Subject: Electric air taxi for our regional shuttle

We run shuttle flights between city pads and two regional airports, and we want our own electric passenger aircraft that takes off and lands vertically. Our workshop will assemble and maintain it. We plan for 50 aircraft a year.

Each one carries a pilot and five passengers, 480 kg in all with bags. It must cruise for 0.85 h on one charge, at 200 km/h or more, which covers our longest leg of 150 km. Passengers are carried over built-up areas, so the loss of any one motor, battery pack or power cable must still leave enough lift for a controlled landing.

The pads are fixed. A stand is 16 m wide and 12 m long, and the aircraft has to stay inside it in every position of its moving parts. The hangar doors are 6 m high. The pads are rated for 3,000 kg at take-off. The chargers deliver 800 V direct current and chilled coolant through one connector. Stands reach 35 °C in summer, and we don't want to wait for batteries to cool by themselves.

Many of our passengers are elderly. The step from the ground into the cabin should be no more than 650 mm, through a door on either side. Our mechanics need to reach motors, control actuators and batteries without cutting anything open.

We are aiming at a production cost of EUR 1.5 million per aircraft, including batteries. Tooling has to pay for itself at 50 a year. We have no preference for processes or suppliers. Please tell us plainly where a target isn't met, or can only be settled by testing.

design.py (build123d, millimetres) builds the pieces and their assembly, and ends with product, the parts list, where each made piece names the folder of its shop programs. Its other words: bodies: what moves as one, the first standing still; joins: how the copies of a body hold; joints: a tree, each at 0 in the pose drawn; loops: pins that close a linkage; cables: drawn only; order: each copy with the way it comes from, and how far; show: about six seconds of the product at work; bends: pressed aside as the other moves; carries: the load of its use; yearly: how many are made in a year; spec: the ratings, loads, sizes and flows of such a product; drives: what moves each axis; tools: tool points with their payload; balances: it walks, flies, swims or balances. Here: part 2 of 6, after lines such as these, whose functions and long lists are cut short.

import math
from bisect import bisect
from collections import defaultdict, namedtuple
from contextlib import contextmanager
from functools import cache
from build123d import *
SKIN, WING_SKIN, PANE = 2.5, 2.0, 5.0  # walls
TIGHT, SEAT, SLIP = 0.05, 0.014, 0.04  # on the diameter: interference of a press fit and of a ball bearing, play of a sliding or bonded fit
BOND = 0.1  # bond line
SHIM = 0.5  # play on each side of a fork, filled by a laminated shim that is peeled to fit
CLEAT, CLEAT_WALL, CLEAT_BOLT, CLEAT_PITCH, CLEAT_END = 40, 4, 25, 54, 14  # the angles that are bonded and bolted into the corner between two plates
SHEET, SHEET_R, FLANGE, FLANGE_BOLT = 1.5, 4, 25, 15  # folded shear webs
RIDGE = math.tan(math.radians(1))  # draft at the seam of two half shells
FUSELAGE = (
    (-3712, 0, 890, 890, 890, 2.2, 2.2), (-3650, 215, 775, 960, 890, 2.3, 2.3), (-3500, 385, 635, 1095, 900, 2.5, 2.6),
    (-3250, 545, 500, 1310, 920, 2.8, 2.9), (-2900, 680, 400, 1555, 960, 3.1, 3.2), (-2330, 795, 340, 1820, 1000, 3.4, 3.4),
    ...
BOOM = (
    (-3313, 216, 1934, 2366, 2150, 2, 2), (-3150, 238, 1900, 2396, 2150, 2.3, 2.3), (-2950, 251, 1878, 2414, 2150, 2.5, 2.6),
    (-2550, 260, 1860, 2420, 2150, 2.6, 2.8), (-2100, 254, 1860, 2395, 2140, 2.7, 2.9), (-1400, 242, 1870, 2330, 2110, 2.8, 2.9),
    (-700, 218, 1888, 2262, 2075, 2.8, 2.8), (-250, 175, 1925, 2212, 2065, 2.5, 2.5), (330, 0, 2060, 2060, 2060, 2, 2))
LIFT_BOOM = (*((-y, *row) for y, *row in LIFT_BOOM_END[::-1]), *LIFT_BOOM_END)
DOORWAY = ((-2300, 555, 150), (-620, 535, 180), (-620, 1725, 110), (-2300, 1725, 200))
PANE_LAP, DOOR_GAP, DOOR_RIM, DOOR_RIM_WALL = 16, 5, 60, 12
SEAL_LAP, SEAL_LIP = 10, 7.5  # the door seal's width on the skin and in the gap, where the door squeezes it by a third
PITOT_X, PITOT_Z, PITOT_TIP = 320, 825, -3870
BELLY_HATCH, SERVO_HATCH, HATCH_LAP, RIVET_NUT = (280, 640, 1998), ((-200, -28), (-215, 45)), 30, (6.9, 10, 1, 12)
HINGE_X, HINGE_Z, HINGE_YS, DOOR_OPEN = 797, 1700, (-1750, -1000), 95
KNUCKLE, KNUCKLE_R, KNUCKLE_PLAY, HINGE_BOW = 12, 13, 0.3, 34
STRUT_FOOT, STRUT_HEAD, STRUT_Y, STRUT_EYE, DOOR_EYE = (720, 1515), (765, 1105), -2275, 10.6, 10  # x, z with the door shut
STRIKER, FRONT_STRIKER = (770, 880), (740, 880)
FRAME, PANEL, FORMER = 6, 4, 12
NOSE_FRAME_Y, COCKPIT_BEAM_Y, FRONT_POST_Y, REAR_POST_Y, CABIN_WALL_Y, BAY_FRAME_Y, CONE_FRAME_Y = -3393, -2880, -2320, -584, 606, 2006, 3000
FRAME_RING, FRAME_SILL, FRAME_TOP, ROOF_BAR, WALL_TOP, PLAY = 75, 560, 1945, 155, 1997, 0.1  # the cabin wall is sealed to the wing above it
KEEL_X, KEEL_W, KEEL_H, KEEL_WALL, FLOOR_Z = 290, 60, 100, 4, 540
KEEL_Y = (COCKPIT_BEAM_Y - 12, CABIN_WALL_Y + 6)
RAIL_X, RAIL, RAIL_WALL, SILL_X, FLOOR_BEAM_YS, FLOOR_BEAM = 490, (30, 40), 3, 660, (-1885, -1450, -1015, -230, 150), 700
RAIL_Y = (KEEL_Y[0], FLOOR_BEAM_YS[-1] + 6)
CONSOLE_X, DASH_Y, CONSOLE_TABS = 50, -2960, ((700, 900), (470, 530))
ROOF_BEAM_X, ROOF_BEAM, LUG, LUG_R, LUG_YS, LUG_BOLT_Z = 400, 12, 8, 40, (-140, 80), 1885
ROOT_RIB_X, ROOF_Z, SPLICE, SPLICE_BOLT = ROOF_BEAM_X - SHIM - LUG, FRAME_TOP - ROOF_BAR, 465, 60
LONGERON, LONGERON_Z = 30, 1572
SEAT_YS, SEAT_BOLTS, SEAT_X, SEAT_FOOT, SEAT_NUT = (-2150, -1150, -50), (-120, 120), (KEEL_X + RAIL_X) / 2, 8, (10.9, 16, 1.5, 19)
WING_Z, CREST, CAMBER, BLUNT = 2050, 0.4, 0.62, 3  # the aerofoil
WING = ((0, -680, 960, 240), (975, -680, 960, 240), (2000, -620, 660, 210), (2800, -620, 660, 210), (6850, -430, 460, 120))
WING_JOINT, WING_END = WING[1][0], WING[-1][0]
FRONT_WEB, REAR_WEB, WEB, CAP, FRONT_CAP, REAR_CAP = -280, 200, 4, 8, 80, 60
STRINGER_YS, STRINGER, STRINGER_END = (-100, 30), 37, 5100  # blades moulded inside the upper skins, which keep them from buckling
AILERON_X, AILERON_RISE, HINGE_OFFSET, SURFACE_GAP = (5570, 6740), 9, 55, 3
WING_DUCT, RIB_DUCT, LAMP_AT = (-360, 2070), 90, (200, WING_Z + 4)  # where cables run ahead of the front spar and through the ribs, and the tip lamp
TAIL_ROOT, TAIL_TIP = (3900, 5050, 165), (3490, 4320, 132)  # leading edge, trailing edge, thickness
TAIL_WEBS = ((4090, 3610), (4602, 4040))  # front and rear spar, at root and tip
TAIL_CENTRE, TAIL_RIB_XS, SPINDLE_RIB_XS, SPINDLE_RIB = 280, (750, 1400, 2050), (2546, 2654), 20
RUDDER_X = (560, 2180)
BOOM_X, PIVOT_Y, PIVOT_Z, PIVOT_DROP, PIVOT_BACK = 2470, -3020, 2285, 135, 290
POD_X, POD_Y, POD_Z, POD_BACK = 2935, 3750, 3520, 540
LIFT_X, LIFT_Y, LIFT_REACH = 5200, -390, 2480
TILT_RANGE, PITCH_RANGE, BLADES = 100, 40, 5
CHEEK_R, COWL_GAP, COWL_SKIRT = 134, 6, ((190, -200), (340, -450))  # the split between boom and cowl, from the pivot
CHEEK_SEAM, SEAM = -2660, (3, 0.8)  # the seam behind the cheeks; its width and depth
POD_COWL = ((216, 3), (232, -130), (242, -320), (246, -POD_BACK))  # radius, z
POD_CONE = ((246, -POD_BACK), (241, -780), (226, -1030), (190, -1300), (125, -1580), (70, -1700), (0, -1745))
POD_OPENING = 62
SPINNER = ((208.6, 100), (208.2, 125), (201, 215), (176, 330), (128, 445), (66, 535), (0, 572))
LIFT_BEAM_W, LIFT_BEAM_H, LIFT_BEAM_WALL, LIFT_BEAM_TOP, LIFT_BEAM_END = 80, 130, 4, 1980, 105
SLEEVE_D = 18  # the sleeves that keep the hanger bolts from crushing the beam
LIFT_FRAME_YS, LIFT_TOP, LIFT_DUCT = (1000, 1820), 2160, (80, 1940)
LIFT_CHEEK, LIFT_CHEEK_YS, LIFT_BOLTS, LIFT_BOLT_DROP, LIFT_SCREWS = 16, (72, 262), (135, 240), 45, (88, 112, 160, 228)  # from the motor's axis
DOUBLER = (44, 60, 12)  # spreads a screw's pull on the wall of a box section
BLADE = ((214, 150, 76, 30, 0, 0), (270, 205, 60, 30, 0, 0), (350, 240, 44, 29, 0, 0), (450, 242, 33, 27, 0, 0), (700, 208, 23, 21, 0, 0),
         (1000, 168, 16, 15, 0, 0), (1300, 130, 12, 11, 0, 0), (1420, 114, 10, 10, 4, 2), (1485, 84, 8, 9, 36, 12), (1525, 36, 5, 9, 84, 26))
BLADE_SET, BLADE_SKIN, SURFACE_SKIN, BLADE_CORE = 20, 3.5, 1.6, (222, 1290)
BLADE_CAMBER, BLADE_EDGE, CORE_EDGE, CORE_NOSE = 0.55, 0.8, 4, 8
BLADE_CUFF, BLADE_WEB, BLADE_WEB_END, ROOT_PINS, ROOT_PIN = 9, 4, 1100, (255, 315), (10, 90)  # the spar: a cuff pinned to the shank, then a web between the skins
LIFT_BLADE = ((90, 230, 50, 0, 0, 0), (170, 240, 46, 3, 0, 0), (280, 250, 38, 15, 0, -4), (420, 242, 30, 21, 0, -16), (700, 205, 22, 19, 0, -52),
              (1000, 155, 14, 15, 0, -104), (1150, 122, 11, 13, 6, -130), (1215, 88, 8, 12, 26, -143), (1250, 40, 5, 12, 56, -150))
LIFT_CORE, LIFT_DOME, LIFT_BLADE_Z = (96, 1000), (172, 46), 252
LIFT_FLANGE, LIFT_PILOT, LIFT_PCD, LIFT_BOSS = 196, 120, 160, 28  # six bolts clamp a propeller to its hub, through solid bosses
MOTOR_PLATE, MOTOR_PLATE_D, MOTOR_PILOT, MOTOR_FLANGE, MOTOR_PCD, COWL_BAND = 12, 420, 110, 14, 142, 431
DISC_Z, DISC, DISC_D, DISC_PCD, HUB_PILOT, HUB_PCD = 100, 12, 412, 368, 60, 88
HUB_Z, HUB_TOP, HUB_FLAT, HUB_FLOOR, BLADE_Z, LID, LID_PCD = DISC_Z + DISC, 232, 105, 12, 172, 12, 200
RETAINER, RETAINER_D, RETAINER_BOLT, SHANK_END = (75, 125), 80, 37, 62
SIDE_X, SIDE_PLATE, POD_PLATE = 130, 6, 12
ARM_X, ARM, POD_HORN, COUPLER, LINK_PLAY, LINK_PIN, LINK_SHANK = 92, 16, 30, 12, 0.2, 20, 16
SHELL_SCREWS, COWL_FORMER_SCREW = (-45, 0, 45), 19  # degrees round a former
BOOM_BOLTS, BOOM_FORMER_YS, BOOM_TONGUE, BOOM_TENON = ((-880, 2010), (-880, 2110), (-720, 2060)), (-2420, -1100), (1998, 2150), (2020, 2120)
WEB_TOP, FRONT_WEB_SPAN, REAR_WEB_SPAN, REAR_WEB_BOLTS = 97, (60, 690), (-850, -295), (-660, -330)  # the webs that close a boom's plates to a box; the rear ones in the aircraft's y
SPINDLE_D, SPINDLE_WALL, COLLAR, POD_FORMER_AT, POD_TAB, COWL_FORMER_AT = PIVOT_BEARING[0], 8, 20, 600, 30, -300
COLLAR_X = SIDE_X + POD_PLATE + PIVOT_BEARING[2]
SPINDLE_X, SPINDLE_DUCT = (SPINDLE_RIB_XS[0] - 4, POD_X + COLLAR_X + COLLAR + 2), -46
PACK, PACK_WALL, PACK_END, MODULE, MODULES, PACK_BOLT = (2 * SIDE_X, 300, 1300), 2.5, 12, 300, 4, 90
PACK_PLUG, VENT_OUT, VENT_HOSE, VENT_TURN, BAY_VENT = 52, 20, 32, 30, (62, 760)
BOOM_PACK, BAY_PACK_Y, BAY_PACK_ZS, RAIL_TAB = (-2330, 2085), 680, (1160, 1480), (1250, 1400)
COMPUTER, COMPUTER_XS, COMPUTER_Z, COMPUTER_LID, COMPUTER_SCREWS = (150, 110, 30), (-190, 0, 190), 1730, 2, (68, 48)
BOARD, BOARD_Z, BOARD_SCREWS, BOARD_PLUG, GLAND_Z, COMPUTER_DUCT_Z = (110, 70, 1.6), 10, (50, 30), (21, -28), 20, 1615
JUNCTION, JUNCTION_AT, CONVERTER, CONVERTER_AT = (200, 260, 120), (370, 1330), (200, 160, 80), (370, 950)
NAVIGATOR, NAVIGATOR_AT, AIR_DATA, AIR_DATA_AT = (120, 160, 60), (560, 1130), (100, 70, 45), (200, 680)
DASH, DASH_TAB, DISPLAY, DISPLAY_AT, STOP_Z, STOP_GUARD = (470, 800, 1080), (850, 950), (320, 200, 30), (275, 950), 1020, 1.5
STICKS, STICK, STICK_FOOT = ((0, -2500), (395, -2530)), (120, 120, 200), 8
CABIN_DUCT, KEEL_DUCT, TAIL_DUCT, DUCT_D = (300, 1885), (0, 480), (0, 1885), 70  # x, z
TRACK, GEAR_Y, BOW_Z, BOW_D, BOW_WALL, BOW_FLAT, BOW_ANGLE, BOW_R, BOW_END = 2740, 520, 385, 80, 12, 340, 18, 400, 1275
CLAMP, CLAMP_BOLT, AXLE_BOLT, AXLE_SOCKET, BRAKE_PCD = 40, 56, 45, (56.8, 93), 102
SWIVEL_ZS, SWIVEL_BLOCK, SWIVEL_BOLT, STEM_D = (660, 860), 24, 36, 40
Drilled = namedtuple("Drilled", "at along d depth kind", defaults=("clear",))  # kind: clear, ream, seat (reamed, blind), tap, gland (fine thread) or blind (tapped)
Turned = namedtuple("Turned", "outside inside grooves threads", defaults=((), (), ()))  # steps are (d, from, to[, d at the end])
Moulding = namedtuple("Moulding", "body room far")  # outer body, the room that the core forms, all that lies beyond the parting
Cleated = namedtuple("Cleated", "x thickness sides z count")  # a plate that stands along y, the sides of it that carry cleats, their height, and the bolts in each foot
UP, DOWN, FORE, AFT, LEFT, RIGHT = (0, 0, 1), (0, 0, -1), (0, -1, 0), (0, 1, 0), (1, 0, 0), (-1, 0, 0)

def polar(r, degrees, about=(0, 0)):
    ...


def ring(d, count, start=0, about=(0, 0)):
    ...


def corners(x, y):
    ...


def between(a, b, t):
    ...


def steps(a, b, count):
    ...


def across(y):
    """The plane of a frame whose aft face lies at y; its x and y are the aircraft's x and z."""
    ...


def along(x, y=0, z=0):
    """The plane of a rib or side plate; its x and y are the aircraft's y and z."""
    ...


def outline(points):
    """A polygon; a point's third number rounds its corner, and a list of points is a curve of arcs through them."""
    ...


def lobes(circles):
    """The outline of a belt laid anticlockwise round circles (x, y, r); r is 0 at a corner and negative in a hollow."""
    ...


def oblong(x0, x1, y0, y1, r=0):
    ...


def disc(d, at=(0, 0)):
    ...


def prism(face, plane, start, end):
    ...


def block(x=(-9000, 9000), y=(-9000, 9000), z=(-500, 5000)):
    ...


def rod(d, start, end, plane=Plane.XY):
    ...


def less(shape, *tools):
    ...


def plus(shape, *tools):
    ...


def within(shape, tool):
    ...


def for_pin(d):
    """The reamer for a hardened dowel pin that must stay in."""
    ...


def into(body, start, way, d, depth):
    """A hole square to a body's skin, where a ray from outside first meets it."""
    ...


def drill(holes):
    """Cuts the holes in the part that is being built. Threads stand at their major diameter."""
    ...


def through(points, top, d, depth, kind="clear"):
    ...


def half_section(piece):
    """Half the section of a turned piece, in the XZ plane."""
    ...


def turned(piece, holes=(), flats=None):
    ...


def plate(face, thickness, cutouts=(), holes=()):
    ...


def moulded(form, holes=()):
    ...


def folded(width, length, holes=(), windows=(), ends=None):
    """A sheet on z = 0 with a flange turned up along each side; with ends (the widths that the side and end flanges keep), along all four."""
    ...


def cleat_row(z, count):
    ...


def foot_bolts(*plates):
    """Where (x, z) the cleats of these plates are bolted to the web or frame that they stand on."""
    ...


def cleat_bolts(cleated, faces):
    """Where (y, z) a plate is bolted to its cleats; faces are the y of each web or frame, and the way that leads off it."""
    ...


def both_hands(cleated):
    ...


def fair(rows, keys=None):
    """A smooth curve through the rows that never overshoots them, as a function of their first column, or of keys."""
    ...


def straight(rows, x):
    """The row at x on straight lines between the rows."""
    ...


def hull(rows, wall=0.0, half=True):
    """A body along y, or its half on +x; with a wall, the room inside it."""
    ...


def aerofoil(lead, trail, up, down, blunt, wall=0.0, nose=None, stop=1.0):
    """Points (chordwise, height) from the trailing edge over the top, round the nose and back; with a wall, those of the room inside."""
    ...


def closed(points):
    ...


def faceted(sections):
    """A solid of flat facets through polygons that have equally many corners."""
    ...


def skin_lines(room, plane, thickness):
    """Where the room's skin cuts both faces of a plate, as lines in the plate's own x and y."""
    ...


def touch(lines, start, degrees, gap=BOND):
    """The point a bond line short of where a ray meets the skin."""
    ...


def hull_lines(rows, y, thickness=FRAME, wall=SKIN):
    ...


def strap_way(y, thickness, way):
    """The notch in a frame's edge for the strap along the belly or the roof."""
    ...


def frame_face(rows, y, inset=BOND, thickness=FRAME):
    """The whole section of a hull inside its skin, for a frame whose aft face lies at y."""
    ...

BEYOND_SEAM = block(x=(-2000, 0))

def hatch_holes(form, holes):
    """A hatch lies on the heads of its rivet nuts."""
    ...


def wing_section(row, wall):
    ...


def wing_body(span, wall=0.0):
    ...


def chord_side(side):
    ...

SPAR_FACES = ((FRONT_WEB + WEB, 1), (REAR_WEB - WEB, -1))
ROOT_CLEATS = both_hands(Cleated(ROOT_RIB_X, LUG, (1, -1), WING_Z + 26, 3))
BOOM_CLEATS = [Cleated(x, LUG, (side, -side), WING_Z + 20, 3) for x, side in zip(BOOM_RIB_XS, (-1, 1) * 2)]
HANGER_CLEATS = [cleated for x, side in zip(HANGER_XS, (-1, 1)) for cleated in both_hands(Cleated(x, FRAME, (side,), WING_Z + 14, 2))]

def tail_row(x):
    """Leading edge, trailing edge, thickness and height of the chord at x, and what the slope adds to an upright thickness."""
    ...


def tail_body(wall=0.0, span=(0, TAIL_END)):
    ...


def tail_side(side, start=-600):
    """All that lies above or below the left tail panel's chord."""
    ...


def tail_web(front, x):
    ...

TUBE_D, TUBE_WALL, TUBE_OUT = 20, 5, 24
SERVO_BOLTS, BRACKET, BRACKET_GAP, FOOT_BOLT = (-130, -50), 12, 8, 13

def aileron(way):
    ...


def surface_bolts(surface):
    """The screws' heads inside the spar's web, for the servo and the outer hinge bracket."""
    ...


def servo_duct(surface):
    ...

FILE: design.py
def web_holes(kind):
    places = [(p, d) for surface in (kind(1), kind(-1)) for p, d in (*((p, 6.6) for p in surface_bolts(surface)), (servo_duct(surface), 20))]
    return [Drilled(tuple((p * Pos(0, 0, -kind(1).web)).position), tuple(Plane(p).z_dir), d, WEB) for p, d in places]


def servo_corners(kind, by):
    """Seen from below, the corners of the opening that the servo and its screws are reached by."""
    (x0, x1), (y0, y1) = SERVO_HATCH
    return [tuple((kind(1).mount * Pos(x, y, -40)).position)[:2] for x, y in ((x0 - by, y0 - by), (x1 + by / 2, y0 - by), (x1 + by / 2, y1 + by), (x0 - by, y1 + by))]


def servo_opening(kind, by=0):
    return prism(outline([(*p, 15) for p in servo_corners(kind, by)]), Plane.XY, 1000, 3000)


def servo_cuts(kind):
    """The opening, and its tongue toward the surface: the coupling's bolt is reached through it, and the torque tube drops out of it."""
    tongue = [tuple((kind(1).mount * Pos(x, y, -40)).position)[:2] for x, y in ((-60, -TUBE_D), (15, -TUBE_D), (15, TUBE_D), (-60, TUBE_D))]
    return [servo_opening(kind), prism(outline(tongue), Plane.XY, 1000, 3000)]


def under_servo(kind, wall=0.0):
    return wing_body((AILERON_X[0] - 400, AILERON_X[0] + 100), wall) if kind is aileron else tail_body(wall, (RUDDER_X[0] - 400, RUDDER_X[0] + 200))


@cache
def servo_holes(kind):
    a, b, c, d = map(Vector, servo_corners(kind, HATCH_LAP / 2))
    return [into(under_servo(kind), between(*edge, t), UP, RIVET_NUT[0], WING_SKIN + 1) for edge in ((a, b), (d, c)) for t in (0.15, 0.85)]


@cache
def servo_hatch_form(kind):
    body = within(under_servo(kind, -RIVET_NUT[2] - WING_SKIN), servo_opening(kind, HATCH_LAP))
    return Moulding(body, under_servo(kind, -RIVET_NUT[2]), chord_side(1) if kind is aileron else tail_side(1))


def servo_hatch_holes(kind):
    return hatch_holes(servo_hatch_form(kind), servo_holes(kind))


@cache
def make_servo_hatch(kind):
    return moulded(servo_hatch_form(kind), servo_hatch_holes(kind))


@cache
def surface_body(kind, wall=0.0):
    surface, sections = kind(1), []
    for x in (2 * wall, surface.length - 2 * wall) if wall else (-1, surface.length + 1):
        r, chord = (between(*ends, x / surface.length) for ends in (surface.radii, surface.chords))
        trail, thin = (chord, BLUNT) if not wall else (0.93 * chord, between(r, BLUNT, 0.93) - wall)
        sections.append(along(x) * lobes([(0, 0, r - wall), (trail, -thin, 0), (trail, thin, 0)]).outer_wire())
    ends = [(x + way * abs(z) * RIDGE, way * z) for x, way in ((0, 1), (surface.length, -1)) for z in (100, 0, -100)]  # draft
    body = Solid.make_loft(sections, ruled=True)
    return body if wall else within(body, prism(outline(ends), Plane.XZ, -1000, 1000))


def torque_tube_room(kind):
    return rod(TUBE_D, -TUBE_OUT, kind(1).length + TUBE_OUT, Plane.YZ)


def make_surface_skin(kind):
    return moulded(Moulding(surface_body(kind), plus(surface_body(kind, SURFACE_SKIN), torque_tube_room(kind)), None))


def make_surface_core(kind):
    return moulded(Moulding(surface_body(kind, SURFACE_SKIN), torque_tube_room(kind), None))


# ---- Booms, cowls and pods ----------------------------------------------------------------------------------------
PIVOT = along(0, PIVOT_Y, PIVOT_Z)
MOTOR_FACE = Plane((0, PIVOT_Y - PIVOT_BACK, PIVOT_Z - PIVOT_DROP), x_dir=LEFT, z_dir=FORE)
COWL_SCREWS = [22.5 + 45 * k for k in range(8)]  # degrees round the motor plate
BOOM_VENT_Y = BOOM_PACK[0] - VENT_OUT


@cache
def boom_form():
    cheek = lobes([(0, 0, CHEEK_R), (COWL_SKIRT[0][0] - 120, COWL_SKIRT[0][1] - 160, -200), (*COWL_SKIRT[1], 0), (4000, -450, 0), (4000, 400, 0), (20, 400, 0), (-20, CHEEK_R + 41, -40)])
    wing = Pos(-BOOM_X, 0, 0) * wing_body((BOOM_X - 300, BOOM_X + 300), -BOND)
    crest = between(*straight(WING, BOOM_X)[1:3], CREST)
    arms = block((-10, ARM_X + ARM + 4), (-9000, PIVOT_Y + 72), (PIVOT_Z, 3000))
    seam, vent = less(block(y=(CHEEK_SEAM, CHEEK_SEAM + SEAM[0])), hull(BOOM, SEAM[1])), rod(VENT_HOSE + 2, 1800, 1900, Plane((0, BOOM_VENT_Y, 0)))
    return Moulding(less(within(hull(BOOM), prism(cheek, PIVOT, -10, 400)), wing, arms, block(y=(crest, 9000)), seam), hull(BOOM, SKIN), plus(BEYOND_SEAM, vent))


def cowl_front(body, room, face=Plane.XY):
    """Gives a cowl the plain, thick band by which it is screwed to the rim of the motor plate."""
    def band(*points):
        return face * Solid.revolve(Plane.YZ * outline(points), 360, Axis.Z)

    seat, outer, back = MOTOR_PLATE_D / 2 + BOND, COWL_BAND / 2, -MOTOR_PLATE
    land, mouth = band((seat, 10), (240, 10), (240, back - 50), (seat, back)), band((0, -2), (seat - 2, -2), (seat + 11, 11), (0, 11))
    return less(body, band((outer, 10), (240, 10), (240, back - 25), (outer, back))), plus(less(room, land), mouth)


@cache
def cowl_form(side):
    """The lower or the upper half, which come off past the motor. The rear edge clears the boom's cheeks, and lies along its back at full tilt."""
    r, edge = CHEEK_R + COWL_GAP, polar(CHEEK_R + COWL_GAP, 90 + TILT_RANGE)
    aft = lobes([(0, 0, r), (COWL_SKIRT[0][0] - 120, COWL_SKIRT[0][1] - 160, COWL_GAP - 200), (COWL_SKIRT[1][0] - COWL_GAP, COWL_SKIRT[1][1], 0),
                 (COWL_SKIRT[1][0] - COWL_GAP, -900, 0), (4000, -900, 0), (4000, 600, 0), (*polar(600, TILT_RANGE, edge), 0)])
    other_half = block(z=sorted((MOTOR_FACE.origin.Z, MOTOR_FACE.origin.Z - side * 1000)))
    (body, room), cut = cowl_front(hull(BOOM, 0, False), hull(BOOM, SKIN, False), MOTOR_FACE), prism(aft, PIVOT, -600, 600)
    return Moulding(less(body, cut), room, other_half) if side > 0 else Moulding(body, room, plus(cut, other_half))


@cache
def boom_holes(y):
    """The screws that hold a boom shell to the former whose aft face lies at y."""
    centre = (0, straight(BOOM, y)[4])
    return [into(hull(BOOM), (x, y - FORMER / 2, z), (centre[0] - x, 0, centre[1] - z), 5.5, SKIN + 1) for x, z in (polar(600, a, centre) for a in SHELL_SCREWS)]


def boom_shell_holes():
    return [hole for y in BOOM_FORMER_YS for hole in boom_holes(y)]


def vent_holes():
    """Five staggered rows of holes in the cowl's underside, for the cooling air."""
    holes = []
    for row, y in enumerate(steps(PIVOT_Y + 125, PIVOT_Y + 205, 5)):
        lines, centre = skin_lines(hull(BOOM), across(y), 0.1), (0, PIVOT_Z - PIVOT_DROP)
        for a in range(-88 + 2 * (row % 2), -51, 4):
            (x, z), (dx, dz) = touch(lines, centre, a, 0), polar(-1, a)
            holes += [Drilled((way * x, y, z), (way * dx, 0, dz), 8, 9) for way in (1, -1)]
    return holes


def band_holes(side):
    return [radial(COWL_BAND / 2, -MOTOR_PLATE / 2, a, 5.5, 7) for a in COWL_SCREWS if side * polar(1, a)[1] > 0]


def cowl_holes(side):
    band = [h._replace(at=tuple(MOTOR_FACE.from_local_coords(h.at)), along=(h.along[0], 0, h.along[1])) for h in band_holes(side)]
    return band if side > 0 else band + vent_holes()


@cache
def lift_boom_form():
    _, lead, trail, thick = straight(WING, LIFT_X - 400)
    saddle = Solid.extrude(Face(wing_section((-10, lead, trail, thick), -1)), (400, 0, 0))
    cuts = (Pos(0, -LIFT_Y, 0) * plus(saddle, block((-10, 390), (lead - 2, trail + 2), (WING_Z - 4, 2500))), block(z=(LIFT_TOP, 3000)))
    return Moulding(less(hull(LIFT_BOOM), *cuts), hull(LIFT_BOOM, SKIN), BEYOND_SEAM)


def lift_vents():
    """Cooling air comes in round the motor and leaves under its cooler, as does rain."""
    return [into(hull(LIFT_BOOM), (x, way * (LIFT_REACH - y), 0), UP, 20, SKIN + 3) for way in (1, -1) for y in steps(440, 600, 5) for x in (25, 65)]


def round_body(profile, wall=0.0, start=0.0, end=0.0):
    """A smooth body about z through (radius, z); start and end shift its two ends."""
    points = [(max(r - wall, 0), z) for r, z in profile]
    points[0], points[-1] = (points[0][0], points[0][1] + start), (points[-1][0], points[-1][1] + end)
    way = Vector(points[1]) - Vector(points[0])
    curve = Edge.make_spline([Vector(p) for p in points], [way.normalized(), Vector(-1, 0)] if points[-1][0] == 0 else None)
    bands = [tuple(curve @ math.sin(a))[:2] for a in steps(0, math.pi / 2, 28 if points[-1][0] == 0 else 8)[:-1]]
    return Solid.revolve(Plane.YZ * outline([*bands, *dict.fromkeys((points[-1], (0, points[-1][1]), (0, points[0][1])))]), 360, Axis.Z)


def spindle_way():
    return rod(2 * POD_OPENING, 0, 400, Plane((0, 0, -POD_BACK), x_dir=UP, z_dir=LEFT))


@cache
def pod_cowl_form():
    """One half."""
    return Moulding(*cowl_front(round_body(POD_COWL), round_body(POD_COWL, SKIN, -3, -1)), plus(block(z=(-3000, -POD_BACK)), spindle_way(), block(y=(-500, 0), z=(-3000, 500))))


def pod_cone_form():
    return Moulding(round_body(POD_CONE), round_body(POD_CONE, SKIN, 1, 3), plus(block(z=(-POD_BACK, 500)), spindle_way()))


def spinner_form():
    notch = lobes([(0, BLADE_Z, 27), (-30, 60, 0), (30, 60, 0)])
    notches = [Rot(0, 0, 360 * k / BLADES) * prism(notch, Plane.YZ, 150, 400) for k in range(BLADES)]
    return Moulding(round_body(SPINNER), round_body(SPINNER, SKIN - 0.3, -1, -3), plus(block(z=(-500, DISC_Z)), *notches))


def radial(r, z, degrees, d, depth, kind="clear"):
    return Drilled((*polar(r, degrees), z), (*polar(-1, degrees), 0), d, depth, kind)


@cache
def pod_cone_holes():
    return [into(round_body(POD_CONE), (*polar(400, a), -POD_BACK - POD_FORMER_AT - FORMER / 2), (*polar(-1, a), 0), 5.5, SKIN + 1) for a in range(30, 360, 60)]


@cache
def cowl_former_screws(angles):
    return [into(round_body(POD_COWL), (*polar(400, a), -POD_BACK - COWL_FORMER_AT - FORMER / 2), (*polar(-1, a), 0), 5.5, SKIN + 1) for a in angles]


def pod_cowl_holes():
    vents = [radial(straight([p[::-1] for p in POD_COWL[::-1]], z)[1], z, a, 20, 8) for z in (-330, -365) for a in range(70, 111, 10)]
    return band_holes(1) + cowl_former_screws((COWL_FORMER_SCREW, 180 - COWL_FORMER_SCREW)) + vents


SPINNER_SCREWS = [360 * (k + 0.5) / BLADES for k in range(BLADES)]
SPINNER_HOLES = [radial(SPINNER[0][0], DISC_Z + DISC / 2, a, 5.5, 4) for a in SPINNER_SCREWS]


@cache
def make_boom_shell():
    return moulded(boom_form(), boom_shell_holes())


def make_cowl(side):
    return moulded(cowl_form(side), cowl_holes(side))


@cache
def make_lift_boom_shell():
    return moulded(lift_boom_form(), lift_vents())


@cache
def make_pod_cowl():
    return moulded(pod_cowl_form(), pod_cowl_holes())


def make_pod_cone():
    return moulded(pod_cone_form(), pod_cone_holes())


def make_spinner():
    return moulded(spinner_form(), SPINNER_HOLES)


# ---- Blades: along x, the leading edge toward +y, the thrust toward +z -----------------------------------------------
SHANK_TIP, ROOT_PIN_ANGLE, LIFT_SEAT = 380, BLADE[0][3] - BLADE_SET, LIFT_BLADE_Z - LIFT_DOME[1]  # the pins lie along the root's chord
SHANK = Turned(((45, SHANK_END, RETAINER[1]), (60, RETAINER[1], 135), (48, 135, 228), (48, 228, SHANK_TIP, 20)), threads=((45, 1.5, SHANK_END, RETAINER[0] + 2),))
LIFT_HUB = Turned(((LIFT_PILOT, HUB_Z, LIFT_SEAT - 12), (LIFT_FLANGE, LIFT_SEAT - 12, LIFT_SEAT), (LIFT_PILOT - 0.2, LIFT_SEAT, LIFT_SEAT + 15)),
                  ((HUB_PILOT, HUB_Z, HUB_Z + HUB_FLOOR), (108, HUB_Z + HUB_FLOOR, LIFT_SEAT + 15)))
PROPELLER_BOLTS, SPAR_SEAT = ring(LIFT_PCD, 6), Rot(ROOT_PIN_ANGLE, 0, 0)


def blade_stations(rows, span):
    """The rows within the span, and one more between each two."""
    radii = [r for a, b in zip(rows, rows[1:]) for r in (a[0], (a[0] + b[0]) / 2)]
    return list(map(fair(rows), (span[0], *(r for r in radii if span[0] + 5 < r < span[1] - 5), span[1])))


def blade_point(row, pitch_set, aft, high):
    r, chord, _, pitch, sweep, droop = row
    angle = math.radians(pitch - pitch_set)
    y = (CREST * chord - aft - sweep) * math.cos(angle)
    return r, y, y * math.tan(angle) + high - droop


def core_section(chord, thick):
    """The corners of a foam core, which ends bluntly fore and aft where it would get thin."""
    crest, start = CREST * chord, math.asin(CORE_EDGE / (thick - 2 * BLADE_SKIN))
    stop = (1 - (CORE_EDGE / 2 + BLADE_SKIN - BLADE_EDGE) / (thick / 2 - BLADE_EDGE)) ** (1 / 1.7)
    upper, lower = ([(crest - (crest - CORE_NOSE) * math.cos(a), (high - BLADE_SKIN) * math.sin(a)) for a in steps(start, math.pi / 2, 3)]
                    + [(between(crest, chord, q), BLADE_EDGE + (high - BLADE_EDGE) * (1 - q ** 1.7) - BLADE_SKIN) for q in (stop / 2, stop)]
                    for high in (thick * BLADE_CAMBER, thick * (1 - BLADE_CAMBER)))
    return upper[::-1] + [(u, -v) for u, v in lower]


@cache
def blade_body(rows, pitch_set, span=None):
    """The blade; with a span, its foam core."""
    sections = []
    for row in blade_stations(rows, span or (rows[0][0], rows[-1][0])):
        _, chord, thick, *_ = row
        points = core_section(chord, thick) if span else aerofoil(0, chord, thick * BLADE_CAMBER, thick * (1 - BLADE_CAMBER), BLADE_EDGE)
        sections.append([blade_point(row, pitch_set, *p) for p in points])
    return faceted(sections) if span else Solid.make_loft([closed(points) for points in sections], ruled=True)


def root_pin(r, hand=1):
    """The place of a cross pin in the frame of a blade."""
    return Pos(r, 0, 0) * Rot(hand * ROOT_PIN_ANGLE - 90, 0, 0) * Pos(0, 0, -ROOT_PIN[1] / 2)


def shank_room():
    """The shank and its cross pins."""
    return plus(Rot(0, 90, 0) * Solid.revolve(half_section(SHANK), 360, Axis.Z), *(root_pin(r) * make_dowel(*ROOT_PIN) for r in ROOT_PINS))


@cache
def spar_room():
    """A cuff round the shank, its sides sloping by 30 degrees, then a web with draft; the cross pins lie along y."""
    d, start, end, tip = SHANK.outside[-1]
    sizes = ((BLADE[0][0], d / 2 + BLADE_CUFF), (start, d / 2 + BLADE_CUFF), (end, tip / 2 + BLADE_CUFF), (end + 12, BLADE_WEB))
    cuff = faceted([[(x, a / math.cos(math.radians(30)), 0), (x, 0, 2 * a), (x, -a / math.cos(math.radians(30)), 0), (x, 0, -2 * a)] for x, a in sizes])
    half = [(BLADE_WEB / 2 - 0.5, -40), (BLADE_WEB / 2 + 0.5, 0), (BLADE_WEB / 2 - 0.5, 40)]
    return plus(cuff, prism(outline([*half, *((-y, -z) for y, z in half)]), Plane.YZ, end - BLADE_CUFF, BLADE_WEB_END))


@cache
def blade_inside():
    """The room of spar and foam, with draft at the root. The cross pins end in posts that tie the upper skin to the lower."""
    root = BLADE_CORE[0] + 0.5
    draft = outline([(root, 0), (root + 100 * RIDGE, 100), (0, 100), (0, -100), (root + 100 * RIDGE, -100)])
    posts = [rod(ROOT_PIN[0] + 2, -100, 100, Plane((r, way * ROOT_PIN[1] / 2, 0))) for r in ROOT_PINS for way in (1, -1)]
    return less(blade_body(BLADE, BLADE_SET, BLADE_CORE), SPAR_SEAT * prism(draft, Plane.XZ, -200, 200), *posts)


@cache
def spar_body():
    return within(SPAR_SEAT.inverse() * blade_inside(), spar_room())


@cache
def make_blade_spar():
    return moulded(Moulding(spar_body(), SPAR_SEAT.inverse() * shank_room(), None))


@cache
def make_blade_core():
    return moulded(Moulding(blade_inside(), plus(SPAR_SEAT * spar_room(), shank_room()), None))


@cache
def make_blade_skin():
    return moulded(Moulding(blade_body(BLADE, BLADE_SET), plus(blade_inside(), shank_room()), None))


@cache
def lift_propeller_body(core=False):
    blade, wall = blade_body(LIFT_BLADE, 0, LIFT_CORE if core else None), 2.5 * core
    r, high, flat = LIFT_DOME[0] - 2 * wall, LIFT_DOME[1] - wall, LIFT_FLANGE / 2
    rim = Edge.make_bezier((flat, -high), (r, -high), (r + 22, 0), (r, high), (flat, high))
    dome = Solid.revolve(Plane.XZ * outline([(0, -high), *(tuple(rim @ t)[:2] for t in steps(0, 1, 6 if core else 16)), (0, high)]), 360, Axis.Z)
    bosses = [rod(LIFT_BOSS if core else 8.5, -100, 100, Plane((x, y, 0))) for x, y in PROPELLER_BOLTS]
    return less(plus(Rot(0, 0, 90) * dome, blade, Rot(0, 0, 180) * blade), rod(LIFT_PILOT, -100, 100), *bosses)


@cache
def make_lift_core():
    with BuildPart() as core:
        add(lift_propeller_body(True))
    return core.part


@cache
def make_lift_skin():
    return moulded(Moulding(lift_propeller_body(), lift_propeller_body(True), None))


# ---- Fuselage structure; all ------------------------------------------------------------------------------
def window(x0, x1, y0, y1, r=20):
    return oblong(x0, x1, y0, y1, r)


def slot(x, thickness, span):
    """The slot for the tab of a plate."""
    return oblong(min(x, x + thickness) - PLAY, max(x, x + thickness) + PLAY, span[0] - PLAY, span[1] + PLAY)


def slots(x, thickness, span):
    return [slot(way * x, way * thickness, span) for way in (1, -1)]


def keel_ways(ways=(1, -1)):
    return [slot(way * KEEL_X - KEEL_W / 2, KEEL_W, (FLOOR_Z - KEEL_H, FLOOR_Z)) for way in ways]


def rail_ways(ways=(1, -1)):
    return [slot(way * RAIL_X - RAIL[0] / 2, RAIL[0], (FLOOR_Z - RAIL[1], FLOOR_Z)) for way in ways]


def discs(d, points):
    return [disc(d, at) for at in points]


def bolt_pattern(at, size):
    """The four screws of a box of that size."""
    return [(at[0] + x, at[1] + y) for x, y in corners(size[0] / 2 - 15, size[1] / 2 - 15)]


def section(face, x=(-2000, 2000), y=(0, 3000)):
    return face.intersect(oblong(*x, *y)).face()


def box_tube(w, h, wall, length, holes=()):
    with BuildPart() as part:
        with BuildSketch():
            RectangleRounded(w, h, 2 * wall)
            RectangleRounded(w - 2 * wall, h - 2 * wall, wall, mode=Mode.SUBTRACT)
        extrude(amount=length)
        if holes:
            drill(holes)
    return part.part


def round_tube(d, wall, span, holes):
    with BuildPart() as part:
        with BuildSketch(Plane.XY.offset(span[0])):
            Circle(d / 2)
            Circle(d / 2 - wall, mode=Mode.SUBTRACT)
        extrude(amount=span[1] - span[0])
        drill(holes)
    return part.part


def cross(z, d, across_flats, kind="clear"):
    """A hole down through a bar that lies along z."""
    return Drilled((0, across_flats / 2, z), FORE, d, across_flats, kind)


def both_walls(z, size, wall, near, far, way=FORE, kind="clear"):
    """Holes in opposite walls of a box section; a wide one lets a screw's head or a nut in to the other wall."""
    return [Drilled((-k * way[0] * size / 2, -k * way[1] * size / 2, z), tuple(k * c for c in way), d, wall, kind) for k, d in ((1, near), (-1, far))]


ROOF_TAB, LONGERON_Y = (LUG_BOLT_Z - 30, LUG_BOLT_Z + 30), (BAY_FRAME_Y - 2 * FRAME, TAIL_WEBS[1][0] + 2 * FRAME)
LONGERON_WAY = slot(-LONGERON / 2, LONGERON, (LONGERON_Z - LONGERON / 2, LONGERON_Z + LONGERON / 2))
SEAT_BOLT_YS, SILL_Y = [y + bolt for y in SEAT_YS for bolt in SEAT_BOLTS], (FRONT_POST_Y + BOND, REAR_POST_Y - FRAME - BOND)
RAIL_HOLES = [Drilled((0, RAIL[1] / 2, RAIL_Y[1] - y), FORE, 11, RAIL_WALL) for y in SEAT_BOLT_YS]
KEEL_HOLES = [*(Drilled((0, KEEL_H / 2, KEEL_Y[1] - y), FORE, 11, KEEL_WALL) for y in SEAT_BOLT_YS),
              *(hole for way in (1, -1) for hole in both_walls(KEEL_Y[1] - GEAR_Y + way * CLAMP_BOLT, KEEL_H, KEEL_WALL, 20, 12.5))]
DOUBLER_HOLES, STICK_PLATE_HOLES = through([(0, 0)], DOUBLER[2], 13, DOUBLER[2]), through(bolt_pattern((0, 0), STICK), LUG, 6, LUG, "tap")
ROOF_FACES, ROOF_CLEATS = ((REAR_POST_Y, 1), (CABIN_WALL_Y - FRAME, -1)), both_hands(Cleated(ROOF_BEAM_X, ROOF_BEAM, (1, -1), ROOF_Z + 77, 3))
NOSE_FACES, NOSE_CLEATS = ((NOSE_FRAME_Y, 1),), both_hands(Cleated(CONSOLE_X, FRAME, (1,), sum(CONSOLE_TABS[0]) / 2, 3))
SPLICE_BOLTS = [(way * SPLICE_BOLT, z) for way in (1, -1) for z in (ROOF_Z + 42, FRAME_TOP - 24)]
ROOF_LUG_HOLES = through([(y, LUG_BOLT_Z) for y in LUG_YS], ROOF_BEAM, 20, ROOF_BEAM, "ream")
ROOF_WEB = (2 * (ROOF_BEAM_X - BOND), ROOF_FACES[1][0] - ROOF_FACES[0][0] - 2 * BOND)
ROOF_WEB_ENDS = [size - 2 * (CLEAT + 10) for size in ROOF_WEB[::-1]]
ROOF_WEB_WINDOWS = [disc(280, (x, y)) for x in (-175, 175) for y in (-360, 0, 360)]
AIR_DATA_BOXES = [(way * AIR_DATA_AT[0], AIR_DATA_AT[1]) for way in (1, -1)]
NOSE_BULKHEAD_HOLES = through([(way * PITOT_X, PITOT_Z) for way in (1, -1)], FRAME, 12, FRAME, "tap")
SWIVEL_SCREWS = [(way * SWIVEL_BOLT, z + SWIVEL_BLOCK / 2) for z in SWIVEL_ZS for way in (1, -1)]
COMPUTER_FEET = [(way * COMPUTER_SCREWS[0], 0) for way in (1, -1)]
BOXES = [(name, (way * at[0], at[1]), size) for way in (1, -1)
         for name, at, size in (("Junction box", JUNCTION_AT, JUNCTION), ("Converter", CONVERTER_AT, CONVERTER), ("Navigation unit", NAVIGATOR_AT, NAVIGATOR))]
WALL_DUCTS = [*((DUCT_D, at) for at in (CABIN_DUCT, (-CABIN_DUCT[0], CABIN_DUCT[1]), KEEL_DUCT)), *((30, (x + BOARD_PLUG[0], COMPUTER_DUCT_Z)) for x in COMPUTER_XS)]
FLOORS = ((COCKPIT_BEAM_Y, FRONT_POST_Y - FRAME, 470, 660), (FRONT_POST_Y, REAR_POST_Y - FRAME, 690, 700), (REAR_POST_Y, GEAR_Y - 90, 690, 560))  # from, to, half widths


def make_keel():
    return box_tube(KEEL_W, KEEL_H, KEEL_WALL, KEEL_Y[1] - KEEL_Y[0], KEEL_HOLES)


def make_seat_rail():
    return box_tube(*RAIL, RAIL_WALL, RAIL_Y[1] - RAIL_Y[0], RAIL_HOLES)


def make_sill():
    return box_tube(LONGERON, LONGERON, 2, SILL_Y[1] - SILL_Y[0])


def make_floor_beam(y):
    face = section(frame_face(FUSELAGE, y, BOND, PANEL), (-FLOOR_BEAM, FLOOR_BEAM), (0, FLOOR_Z - BOND))
    sills = slots(SILL_X - LONGERON / 2, LONGERON, (FLOOR_Z - LONGERON, FLOOR_Z)) * (y < REAR_POST_Y)
    windows = [window(*sorted((way * a, way * b)), low, 505) for way in (1, -1) for a, b, low in ((40, 220, 400), (350, 445, 440))]
    return plate(face, PANEL, [*keel_ways(), *rail_ways(), *sills, *windows])


def make_stick_plate():
    return plate(oblong(-STICK[0] / 2, STICK[0] / 2, -STICK[1] / 2, STICK[1] / 2, 10), LUG, [disc(80)], STICK_PLATE_HOLES)


def cleat_length(count):
    return CLEAT_PITCH * (count - 1) + 2 * CLEAT_END


def cleat_holes(count):
    return [*(Drilled((CLEAT_BOLT, 0, z), AFT, 8.5, CLEAT_WALL) for z in cleat_row(0, count)), *(Drilled((0, CLEAT_BOLT, z), LEFT, 8.5, CLEAT_WALL) for z in cleat_row(0, count - 1))]


def make_cleat(count):
    """Its heel lies along z, and its foot on y = 0."""
    with BuildPart() as cleat:
        with BuildSketch():
            add(outline([(0, 0), (CLEAT, 0), (CLEAT, CLEAT_WALL), (CLEAT_WALL, CLEAT_WALL), (CLEAT_WALL, CLEAT), (0, CLEAT)]))
        extrude(amount=cleat_length(count) / 2, both=True)
        drill(cleat_holes(count))
    return cleat.part


def make_roof_splice():
    face = oblong(-SPLICE, SPLICE, ROOF_Z, FRAME_TOP, 15)
    return plate(face, FRAME, [*discs(8.5, foot_bolts(*ROOF_CLEATS) + SPLICE_BOLTS), *(window(x, x + 200, ROOF_Z + 45, FRAME_TOP - 45, 30) for x in (-315, 115))])


def make_roof_web():
    return folded(*ROOF_WEB, windows=ROOF_WEB_WINDOWS, ends=ROOF_WEB_ENDS)


def make_hinge_bow(y):
    """It is bonded under the roof from side to side, passes behind the door seals, and ends in the knuckles that the doors hang on."""
    lines, centre, seal = hull_lines(FUSELAGE, y + KNUCKLE / 2, KNUCKLE), (0, 1400), DOORWAY[2][1] + SEAL_LAP + 2

    def arch(z, inset, count):
        start = math.degrees(math.atan2(z - centre[1], touch(lines, (0, z), 0)[0]))
        return [touch(lines, centre, a, inset) for a in steps(start, 89.5, count)]

    outer, top = arch(seal, BOND, 25), HINGE_Z + KNUCKLE_R
    eye = [polar(KNUCKLE_R, a, (HINGE_X, HINGE_Z)) for a in (90, 0, -90)]
    left = [outer[::-1], *(touch(lines, (0, z), 0, DOOR_RIM_WALL + 2) for z in (seal, top)), eye, arch(HINGE_Z - 6, HINGE_BOW, 15)]
    right = [[(-x, z) for x, z in p[::-1]] if isinstance(p, list) else (-p[0], p[1]) for p in left[::-1]]
    return plate(outline(left + right), KNUCKLE, [strap_way(y + KNUCKLE / 2, KNUCKLE, 1), *discs(8.1, [(way * HINGE_X, HINGE_Z) for way in (1, -1)])])


def make_doubler():
    return plate(oblong(-DOUBLER[0] / 2, DOUBLER[0] / 2, -DOUBLER[1] / 2, DOUBLER[1] / 2, 4), DOUBLER[2], holes=DOUBLER_HOLES)


def make_longeron():
    return box_tube(LONGERON, LONGERON, 2, LONGERON_Y[1] - LONGERON_Y[0])


def make_nose_bulkhead():
    face = section(frame_face(FUSELAGE, NOSE_FRAME_Y), y=(0, 955))
    windows = [window(*sorted((way * 125, way * 270)), 740, 910) for way in (1, -1)]
    screws = [*discs(11, SWIVEL_SCREWS), *discs(8.5, foot_bolts(*NOSE_CLEATS)), *discs(6.6, [at for centre in AIR_DATA_BOXES for at in bolt_pattern(centre, AIR_DATA)])]
    return plate(face, FRAME, [*slots(CONSOLE_X, FRAME, CONSOLE_TABS[0]), *screws, *windows], NOSE_BULKHEAD_HOLES)


def make_console_plate():
    (nose, beam), front, aft, dash = CONSOLE_TABS, NOSE_FRAME_Y, COCKPIT_BEAM_Y - FRAME, DASH_Y - PANEL
    face = outline([(front, 640), (aft, beam[0] - 20), (aft, beam[0]), (aft + FRAME, beam[0]), (aft + FRAME, beam[1]), (aft, beam[1]), (aft, FRAME_SILL + 40),
                    (dash, DASH[1]), (dash, DASH_TAB[0]), (DASH_Y, DASH_TAB[0]), (DASH_Y, DASH_TAB[1]), (dash, DASH_TAB[1]), (dash, DASH[2] - 20), (front, 940),
                    (front, nose[1]), (front - FRAME, nose[1]), (front - FRAME, nose[0]), (front, nose[0])])
    return plate(face, FRAME, [outline([(front + 170, 715, 20), (dash - 10, 665, 20), (dash - 70, 975, 20), (front + 170, 915, 20)]), *discs(8.5, cleat_bolts(NOSE_CLEATS[0], NOSE_FACES))])


def make_cockpit_beam():
    face = section(frame_face(FUSELAGE, COCKPIT_BEAM_Y), y=(0, FRAME_SILL + 20))
    return plate(face, FRAME, [*keel_ways(), *rail_ways(), *slots(CONSOLE_X, FRAME, CONSOLE_TABS[1]), disc(40, (0, 490))])


def post_frame(y, top):
    """Half of a ring frame; the other half is the same piece turned over."""
    return section(frame_face(FUSELAGE, y), (PLAY / 2, 2000), (0, top)).cut(section(frame_face(FUSELAGE, y, FRAME_RING), y=(FRAME_SILL, top - ROOF_BAR)))


def floor_cutouts():
    return [*keel_ways((1,)), *rail_ways((1,)), window(40, 220, 390, 510)]


def make_front_post_frame():
    return plate(post_frame(FRONT_POST_Y, 3000).face(), FRAME, [*floor_cutouts(), *discs(8.5, (STRUT_FOOT, FRONT_STRIKER))])


def make_rear_post_frame():
    bolts = [STRIKER, *foot_bolts(ROOF_CLEATS[0]), *SPLICE_BOLTS[:2]]
    return plate(post_frame(REAR_POST_Y, FRAME_TOP).face(), FRAME, [*floor_cutouts(), *discs(8.5, bolts), slot(ROOF_BEAM_X, ROOF_BEAM, ROOF_TAB)])

def make_cabin_wall():
    boxes = [at for _, centre, size in BOXES for at in bolt_pattern(centre, size)]
    computers = [(x + dx, COMPUTER_Z) for x in COMPUTER_XS for dx, _ in COMPUTER_FEET]
    ducts = [disc(d, at) for d, at in WALL_DUCTS]
    cutouts = [*keel_ways(), *slots(ROOF_BEAM_X, ROOF_BEAM, ROOF_TAB), *slots(SIDE_X + SHIM, SIDE_PLATE, RAIL_TAB), *ducts,
               *discs(8.5, foot_bolts(*ROOF_CLEATS)), *discs(6.6, boxes), *discs(5.5, computers)]
    return plate(section(frame_face(FUSELAGE, CABIN_WALL_Y), y=(0, WALL_TOP)), FRAME, cutouts)


def make_bay_frame():
    windows = [window(*sorted((way * 175, way * 370)), 1330, 1750, 60) for way in (1, -1)] + [window(-200, 200, 1800, 2000, 60), window(-95, 95, 1030, 1520, 60)]
    return plate(frame_face(FUSELAGE, BAY_FRAME_Y), FRAME, [*slots(SIDE_X + SHIM, SIDE_PLATE, RAIL_TAB), LONGERON_WAY, *windows])


def make_cone_frame():
    return plate(frame_face(FUSELAGE, CONE_FRAME_Y), FRAME, [LONGERON_WAY, window(-190, 190, 1630, 1930, 100), window(-130, 130, 1400, 1520, 50)])


def make_front_tail_frame():
    return plate(frame_face(FUSELAGE, TAIL_WEBS[0][0]), FRAME, [LONGERON_WAY, window(-55, 55, TAIL_DUCT[1] - 35, TAIL_DUCT[1] + 35, 30)])


def make_rear_tail_frame():
    return plate(frame_face(FUSELAGE, TAIL_WEBS[1][0] + FRAME), FRAME, [LONGERON_WAY, disc(50, TAIL_DUCT)])


def tabbed(start, end, span, tab):
    """A plate between two frames, with a tab through each."""
    (low, high), (a, b) = span, tab
    return outline([(start, low), (end, low), (end, a), (end + FRAME, a), (end + FRAME, b), (end, b), (end, high),
                    (start, high), (start, b), (start - FRAME, b), (start - FRAME, a), (start, a)])


def make_roof_beam():
    face = tabbed(REAR_POST_Y, CABIN_WALL_Y - FRAME, (ROOF_Z, LUG_BOLT_Z + 55), ROOF_TAB)
    windows = [window(y, y + 170, LUG_BOLT_Z - 55, LUG_BOLT_Z + 15, 30) for y in (REAR_POST_Y + 60, CABIN_WALL_Y - 240)]
    return plate(face, ROOF_BEAM, [*discs(8.5, cleat_bolts(ROOF_CLEATS[0], ROOF_FACES)), *windows], ROOF_LUG_HOLES)


def pack_screws(front, centre):
    return [(front + y, centre + way * PACK_BOLT) for y in (PACK_END / 2, PACK[2] - PACK_END / 2) for way in (1, -1)]


def pack_windows(front, centre, half=85):
    return [window(y, y + 250, centre - half, centre + half, 40) for y in steps(front + 60, front + PACK[2] - 310, 4)]


def make_pack_rail():
    face = tabbed(CABIN_WALL_Y, BAY_FRAME_Y - FRAME, (BAY_PACK_ZS[0] - 120, BAY_PACK_ZS[1] + 120), RAIL_TAB)
    return plate(face, SIDE_PLATE, [cut for z in BAY_PACK_ZS for cut in (*discs(6.6, pack_screws(BAY_PACK_Y, z)), *pack_windows(BAY_PACK_Y, z + math.copysign(25, sum(BAY_PACK_ZS) / 2 - z), 110))])


def make_floor(row):
    start, end, front, rear = FLOORS[row]
    face = outline([(-front, start + 1, 10), (front, start + 1, 10), (rear, end - 1, 10), (-rear, end - 1, 10)])
    seats = [(way * x, y) for way in (1, -1) for x in (KEEL_X, RAIL_X) for y in SEAT_BOLT_YS if start < y < end]
    sticks = [cut for at in STICKS for cut in (*discs(6.6, bolt_pattern(at, STICK)), disc(20, at)) if start < at[1] < end]
    return plate(face, PANEL, [*discs(SEAT_NUT[1] + 1, seats), *sticks])


DISPLAYS = [(way * DISPLAY_AT[0], DISPLAY_AT[1]) for way in (1, -1)]


def make_instrument_panel():
    screws = [at for centre in DISPLAYS for at in bolt_pattern(centre, DISPLAY)]
    vents = [window(x - 110, x + 110, z - 60, z + 60) for x, z in DISPLAYS]
    return plate(oblong(-DASH[0], DASH[0], DASH[1], DASH[2], 40), PANEL, [*slots(CONSOLE_X, FRAME, DASH_TAB), *discs(6.6, screws), *vents, disc(22.3, (0, STOP_Z))])


# The studs stand on z = 0; the long one is the gas spring's foot on the front post, and the latches' striker on both posts
STUD_EYE = (STRUT_Y - FRONT_POST_Y - STRUT_EYE / 2, STRUT_Y - FRONT_POST_Y + STRUT_EYE / 2)
STRUT_PIN = Turned(((6, -22, 0), (7.95, 0, STRUT_EYE), (14, STRUT_EYE, STRUT_EYE + 3)), threads=((6, 1, -22, -10),))
DOOR_STUD = Turned(((8, -18, 0), (18, 0, STUD_EYE[0]), (7.95, *STUD_EYE), (6, STUD_EYE[1], 62)), threads=((8, 1.25, -18, -3), (6, 1, 62, STUD_EYE[1] + 1.5)))
STRUT_PIN_FLATS, DOOR_STUD_FLATS = (12, STRUT_EYE, STRUT_EYE + 3), (15, 0, 10)  # across, from, to: a spanner holds a pin while its nut is tightened


def make_door_stud():
    return turned(DOOR_STUD, flats=DOOR_STUD_FLATS)


def make_strut_pin():
    return turned(STRUT_PIN, flats=STRUT_PIN_FLATS)


# ---- Wing and tail structure; all -------------------------------------------------------------------------
def rib_edges(room, plane, thickness, web, caps, height):
    """The lower and upper edge of a rib: bonded to the skins, and stepped into the spars' channels.

    web(front, inset, height) is the rib's x at that inset from a spar's outer face."""
    lines, inner = (skin_lines(room(wall), plane, thickness) for wall in (WING_SKIN, WING_SKIN + CAP))

    def under_cap(front, inset, way):
        level = height
        for _ in range(3):
            level = touch(inner, (web(front, inset, level), height), way)[1]
        return web(front, inset, level), level

    def backward(points):
        return [p[::-1] if isinstance(p, list) else p for p in points[::-1]]

    edges = []
    for way in (-90, 90):
        ends = []
        for front, cap in zip((True, False), caps):
            tongue = [under_cap(front, inset, way) for inset in steps(WEB + BOND, cap, 5)]
            ends.append([tongue, (web(front, cap + CAP, tongue[-1][1]), tongue[-1][1], 6.5)])
        edges.append([*ends[0], [touch(lines, (y, height), way, BOND / 2) for y in steps(ends[0][1][0], ends[1][1][0], 9)], *backward(ends[1])])
    return edges[0], backward(edges[1])


def wing_rib_edges(x, thickness):
    return rib_edges(lambda wall: wing_body((-WING_END, WING_END), wall), along(x), thickness,
                     lambda front, inset, _: FRONT_WEB + inset if front else REAR_WEB - inset, (FRONT_CAP, REAR_CAP), WING_Z)


def rib_holes(x):
    thick = straight(WING, x)[3]
    return discs(round(0.45 * thick), [(y, WING_Z + round(0.11 * thick)) for y in (-165, -35, 95)])


def stringer_ways(x):
    top = WING_Z + CAMBER * straight(WING, x)[3]
    return [oblong(y - 3, y + 3, top - STRINGER - 10, top + 10, 2.5) for y in STRINGER_YS if x < STRINGER_END]


def make_wing_rib(x):
    lower, upper = wing_rib_edges(x, FRAME)
    return plate(outline(lower + upper), FRAME, rib_holes(x) + stringer_ways(x))


def make_lug_rib(cleated, holes):
    """A rib with a lug that reaches down through the skin; the lug is reamed for its two bolts."""
    (x, thickness, *_), bolt_z = cleated, holes[0].at[1]
    lower, upper = wing_rib_edges(x, thickness)
    front, rear, lift = LUG_YS[0] - LUG_R, LUG_YS[1] + LUG_R, lower[2][0][1] + 1
    lug = [(lower[1][0], lift), (front, lift), (front, bolt_z - LUG_R, LUG_R - 1), (rear, bolt_z - LUG_R, LUG_R - 1), (rear, lower[3][1])]
    return plate(outline([*lower[:2], *lug, lower[4], *upper]), thickness, [*rib_holes(x), *stringer_ways(x), *discs(8.5, cleat_bolts(cleated, SPAR_FACES))], holes)


LIFT_BEAM_Z = LIFT_BEAM_TOP - LIFT_BEAM_H / 2
ROOT_RIB_HOLES = through([(y, LUG_BOLT_Z) for y in LUG_YS], LUG, 20, LUG, "ream")
HANGER_RIB_HOLES = through([(y, LIFT_BEAM_Z) for y in LUG_YS], FRAME, 12, FRAME, "ream")
BOOM_RIB_HOLES = through(BOOM_BOLTS, LUG, 16, LUG, "ream")
REAR_WEB_SCREWS = [(y, z) for y in REAR_WEB_BOLTS for z in (BOOM_TONGUE[0] + FLANGE_BOLT, BOOM_TONGUE[1] - FLANGE_BOLT)]


def make_root_rib():
    return make_lug_rib(ROOT_CLEATS[0], ROOT_RIB_HOLES)


def make_hanger_rib(x):
    return make_lug_rib(HANGER_CLEATS[0]._replace(x=x), HANGER_RIB_HOLES)


def make_boom_rib():
    (low, high), (a, b), front, rear = BOOM_TONGUE, BOOM_TENON, BOOM_BOLTS[0][0] - 32, REAR_WEB - WEB - BOND
    face = outline([(front, low - 18, 20), (-660, low - 18), (-560, low), (rear, low), (rear, a), (REAR_WEB, a), (REAR_WEB, b), (rear, b),
                    (rear, high - 12), (FRONT_WEB + FRONT_CAP, high), (front, high, 20)])
    screws = [*discs(8.5, cleat_bolts(BOOM_CLEATS[0], SPAR_FACES)), *discs(6.6, REAR_WEB_SCREWS)]
    return plate(face, LUG, [*screws, disc(70, WING_DUCT), *discs(70, [(y, WING_DUCT[1]) for y in (-590, -480, -150, -30, 90)])], BOOM_RIB_HOLES)


def tail_box(x):
    """The middle of the box between the tail's spars."""
    return Vector(x, (tail_web(True, x) + tail_web(False, x)) / 2, tail_row(x)[3])


def tail_rib_plane(x, way=1):
    """Square to the tail's box; the right-hand rib is the left one turned over."""
    outward, hand = (tail_box(x + 1) - tail_box(x)).normalized(), Vector(way, 1, 1)
    at, aft, normal = tail_box(x) + outward * FRAME * (way < 0), Vector(AFT) - outward * outward.Y, outward * way
    return Plane(*([a * b for a, b in zip(v, hand)] for v in (at, aft, normal)))


def tail_rib(plane, thickness, height, cutouts, holes=()):
    def web(front, inset, level):
        def reach(z):
            off = [p.Y - tail_web(front, p.X) - (inset if front else -inset) for p in (plane.from_local_coords((u, level, z)) for u in (0, 1))]
            return off[0] / (off[0] - off[1])
        return (max if front else min)(reach(0), reach(thickness))

    lower, upper = rib_edges(tail_body, plane, thickness, web, (REAR_CAP, REAR_CAP), height)
    return plate(outline(lower + upper), thickness, cutouts, holes)


def make_tail_rib(x):
    return tail_rib(tail_rib_plane(x), FRAME, 0, discs(76, [(y, 0) for y in (-115, 0, 115)]))


POD_DUCT = (POD_Y + SPINDLE_DUCT, POD_Z)
SPINDLE_RIB_HOLES = [Drilled((POD_Y, POD_Z + TAIL_TIP[2] / 2 - 2, SPINDLE_RIB / 2), FORE, for_pin(12), TAIL_TIP[2] / 2 + 44, "seat")]


def make_spindle_rib():
    return tail_rib(along(SPINDLE_RIB_XS[0]), SPINDLE_RIB, POD_Z, [disc(SPINDLE_D + SLIP, (POD_Y, POD_Z)), disc(30, POD_DUCT), window(POD_Y + 55, POD_Y + 250, POD_Z - 28, POD_Z + 28)], SPINDLE_RIB_HOLES)


def make_tail_tip_plate():
    lead, trail, thick = TAIL_TIP
    face = outline([[(y, POD_Z + z) for y, z in aerofoil(lead, trail, thick / 2, thick / 2, BLUNT)]])
    return plate(face, PANEL, [disc(SPINDLE_D + 2, (POD_Y, POD_Z)), disc(30, POD_DUCT)])


SPINDLE_PINS = [*((x + SPINDLE_RIB / 2, 12) for x in SPINDLE_RIB_XS), *((POD_X + way * (COLLAR_X + COLLAR / 2), 8) for way in (1, -1)),
                *((POD_X + way * (ARM_X + POD_HORN / 2), 16) for way in (1, -1))]  # the horn takes one of its two, by side
SPINDLE_HOLES = [cross(x, for_pin(d), SPINDLE_D, "ream") for x, d in SPINDLE_PINS]


def make_spindle():
    return round_tube(SPINDLE_D, SPINDLE_WALL, SPINDLE_X, SPINDLE_HOLES)


TUBE_PIN = 16 - TUBE_OUT - 6
TORQUE_TUBE_HOLES = [cross(TUBE_PIN, 6.1, TUBE_D)]
BRACKET_HOLES = [Drilled((-HINGE_OFFSET, way * FOOT_BOLT, BRACKET / 2), LEFT, 6, 14, "blind") for way in (1, -1)] + through([(0, 0)], BRACKET, 23, BRACKET, "ream")


def make_torque_tube(kind):
    return round_tube(TUBE_D, TUBE_WALL, (-TUBE_OUT, kind(1).length + TUBE_OUT), TORQUE_TUBE_HOLES)


def make_hinge_bracket():
    return plate(lobes([(0, 0, 18), (-HINGE_OFFSET, 22, 0), (-HINGE_OFFSET, -22, 0)]), BRACKET, holes=BRACKET_HOLES)


# ---- Booms and pods; all ----------------------------------------------------------------------------------
LIFT_BEAM = LIFT_REACH - LIFT_BEAM_END
SLEEVES = [*((y, LIFT_BEAM_Z) for y in LUG_YS), *((LIFT_Y + way * (LIFT_REACH - y), LIFT_BEAM_TOP - LIFT_BOLT_DROP) for way in (1, -1) for y in LIFT_BOLTS)]
LIFT_BEAM_HOLES = [hole._replace(at=(hole.at[0], z - LIFT_BEAM_Z, hole.at[2])) for y, z in SLEEVES
                   for hole in both_walls(LIFT_BEAM + LIFT_Y - y, LIFT_BEAM_W, LIFT_BEAM_WALL, SLEEVE_D, SLEEVE_D, RIGHT, "ream")]
BEAM_SLEEVE = Turned(((SLEEVE_D + TIGHT, 0, LIFT_BEAM_W),), ((12.1, 0, LIFT_BEAM_W),))
LIFT_CHEEK_BOLTS = [(-y, -LIFT_BOLT_DROP) for y in LIFT_BOLTS]
LIFT_CHEEK_HOLES = [*through(LIFT_CHEEK_BOLTS, LIFT_CHEEK, 12.1, LIFT_CHEEK), *(Drilled((-y, 0, LIFT_CHEEK / 2), FORE, 8, 19, "blind") for y in LIFT_SCREWS)]


def make_lift_beam():
    return box_tube(LIFT_BEAM_W, LIFT_BEAM_H, LIFT_BEAM_WALL, 2 * LIFT_BEAM, LIFT_BEAM_HOLES)


def make_beam_sleeve():
    return turned(BEAM_SLEEVE)


def make_lift_cheek():
    """Two of them, bolted to the beam's sides, carry a lift motor's plate."""
    (near, far), low = LIFT_CHEEK_YS, -LIFT_BOLT_DROP - 18
    return plate(outline([(-near, 0), (-near, -30, 8), (-LIFT_BOLTS[0] + 10, low, 15), (-far, low, 15), (-far, 0)]), LIFT_CHEEK, holes=LIFT_CHEEK_HOLES)


def make_lift_frame(y):
    beam = slot(-LIFT_BEAM_W / 2, LIFT_BEAM_W, (LIFT_BEAM_TOP - LIFT_BEAM_H, LIFT_BEAM_TOP))
    return plate(frame_face(LIFT_BOOM, y + FRAME), FRAME, [beam, *discs(44, [(way * LIFT_DUCT[0], LIFT_DUCT[1]) for way in (1, -1)])])


def behind_skin(holes, plane):
    """The threads in the edge of a former that lies in the plane, for a cover's screws."""
    return [Drilled(tuple(plane.to_local_coords(Vector(h.at) + Vector(h.along) * SKIN)), tuple(plane.to_local_coords(plane.origin + Vector(h.along))), 5, 11, "blind") for h in holes]


def boom_former_holes(y):
    return behind_skin(boom_holes(y), across(y))
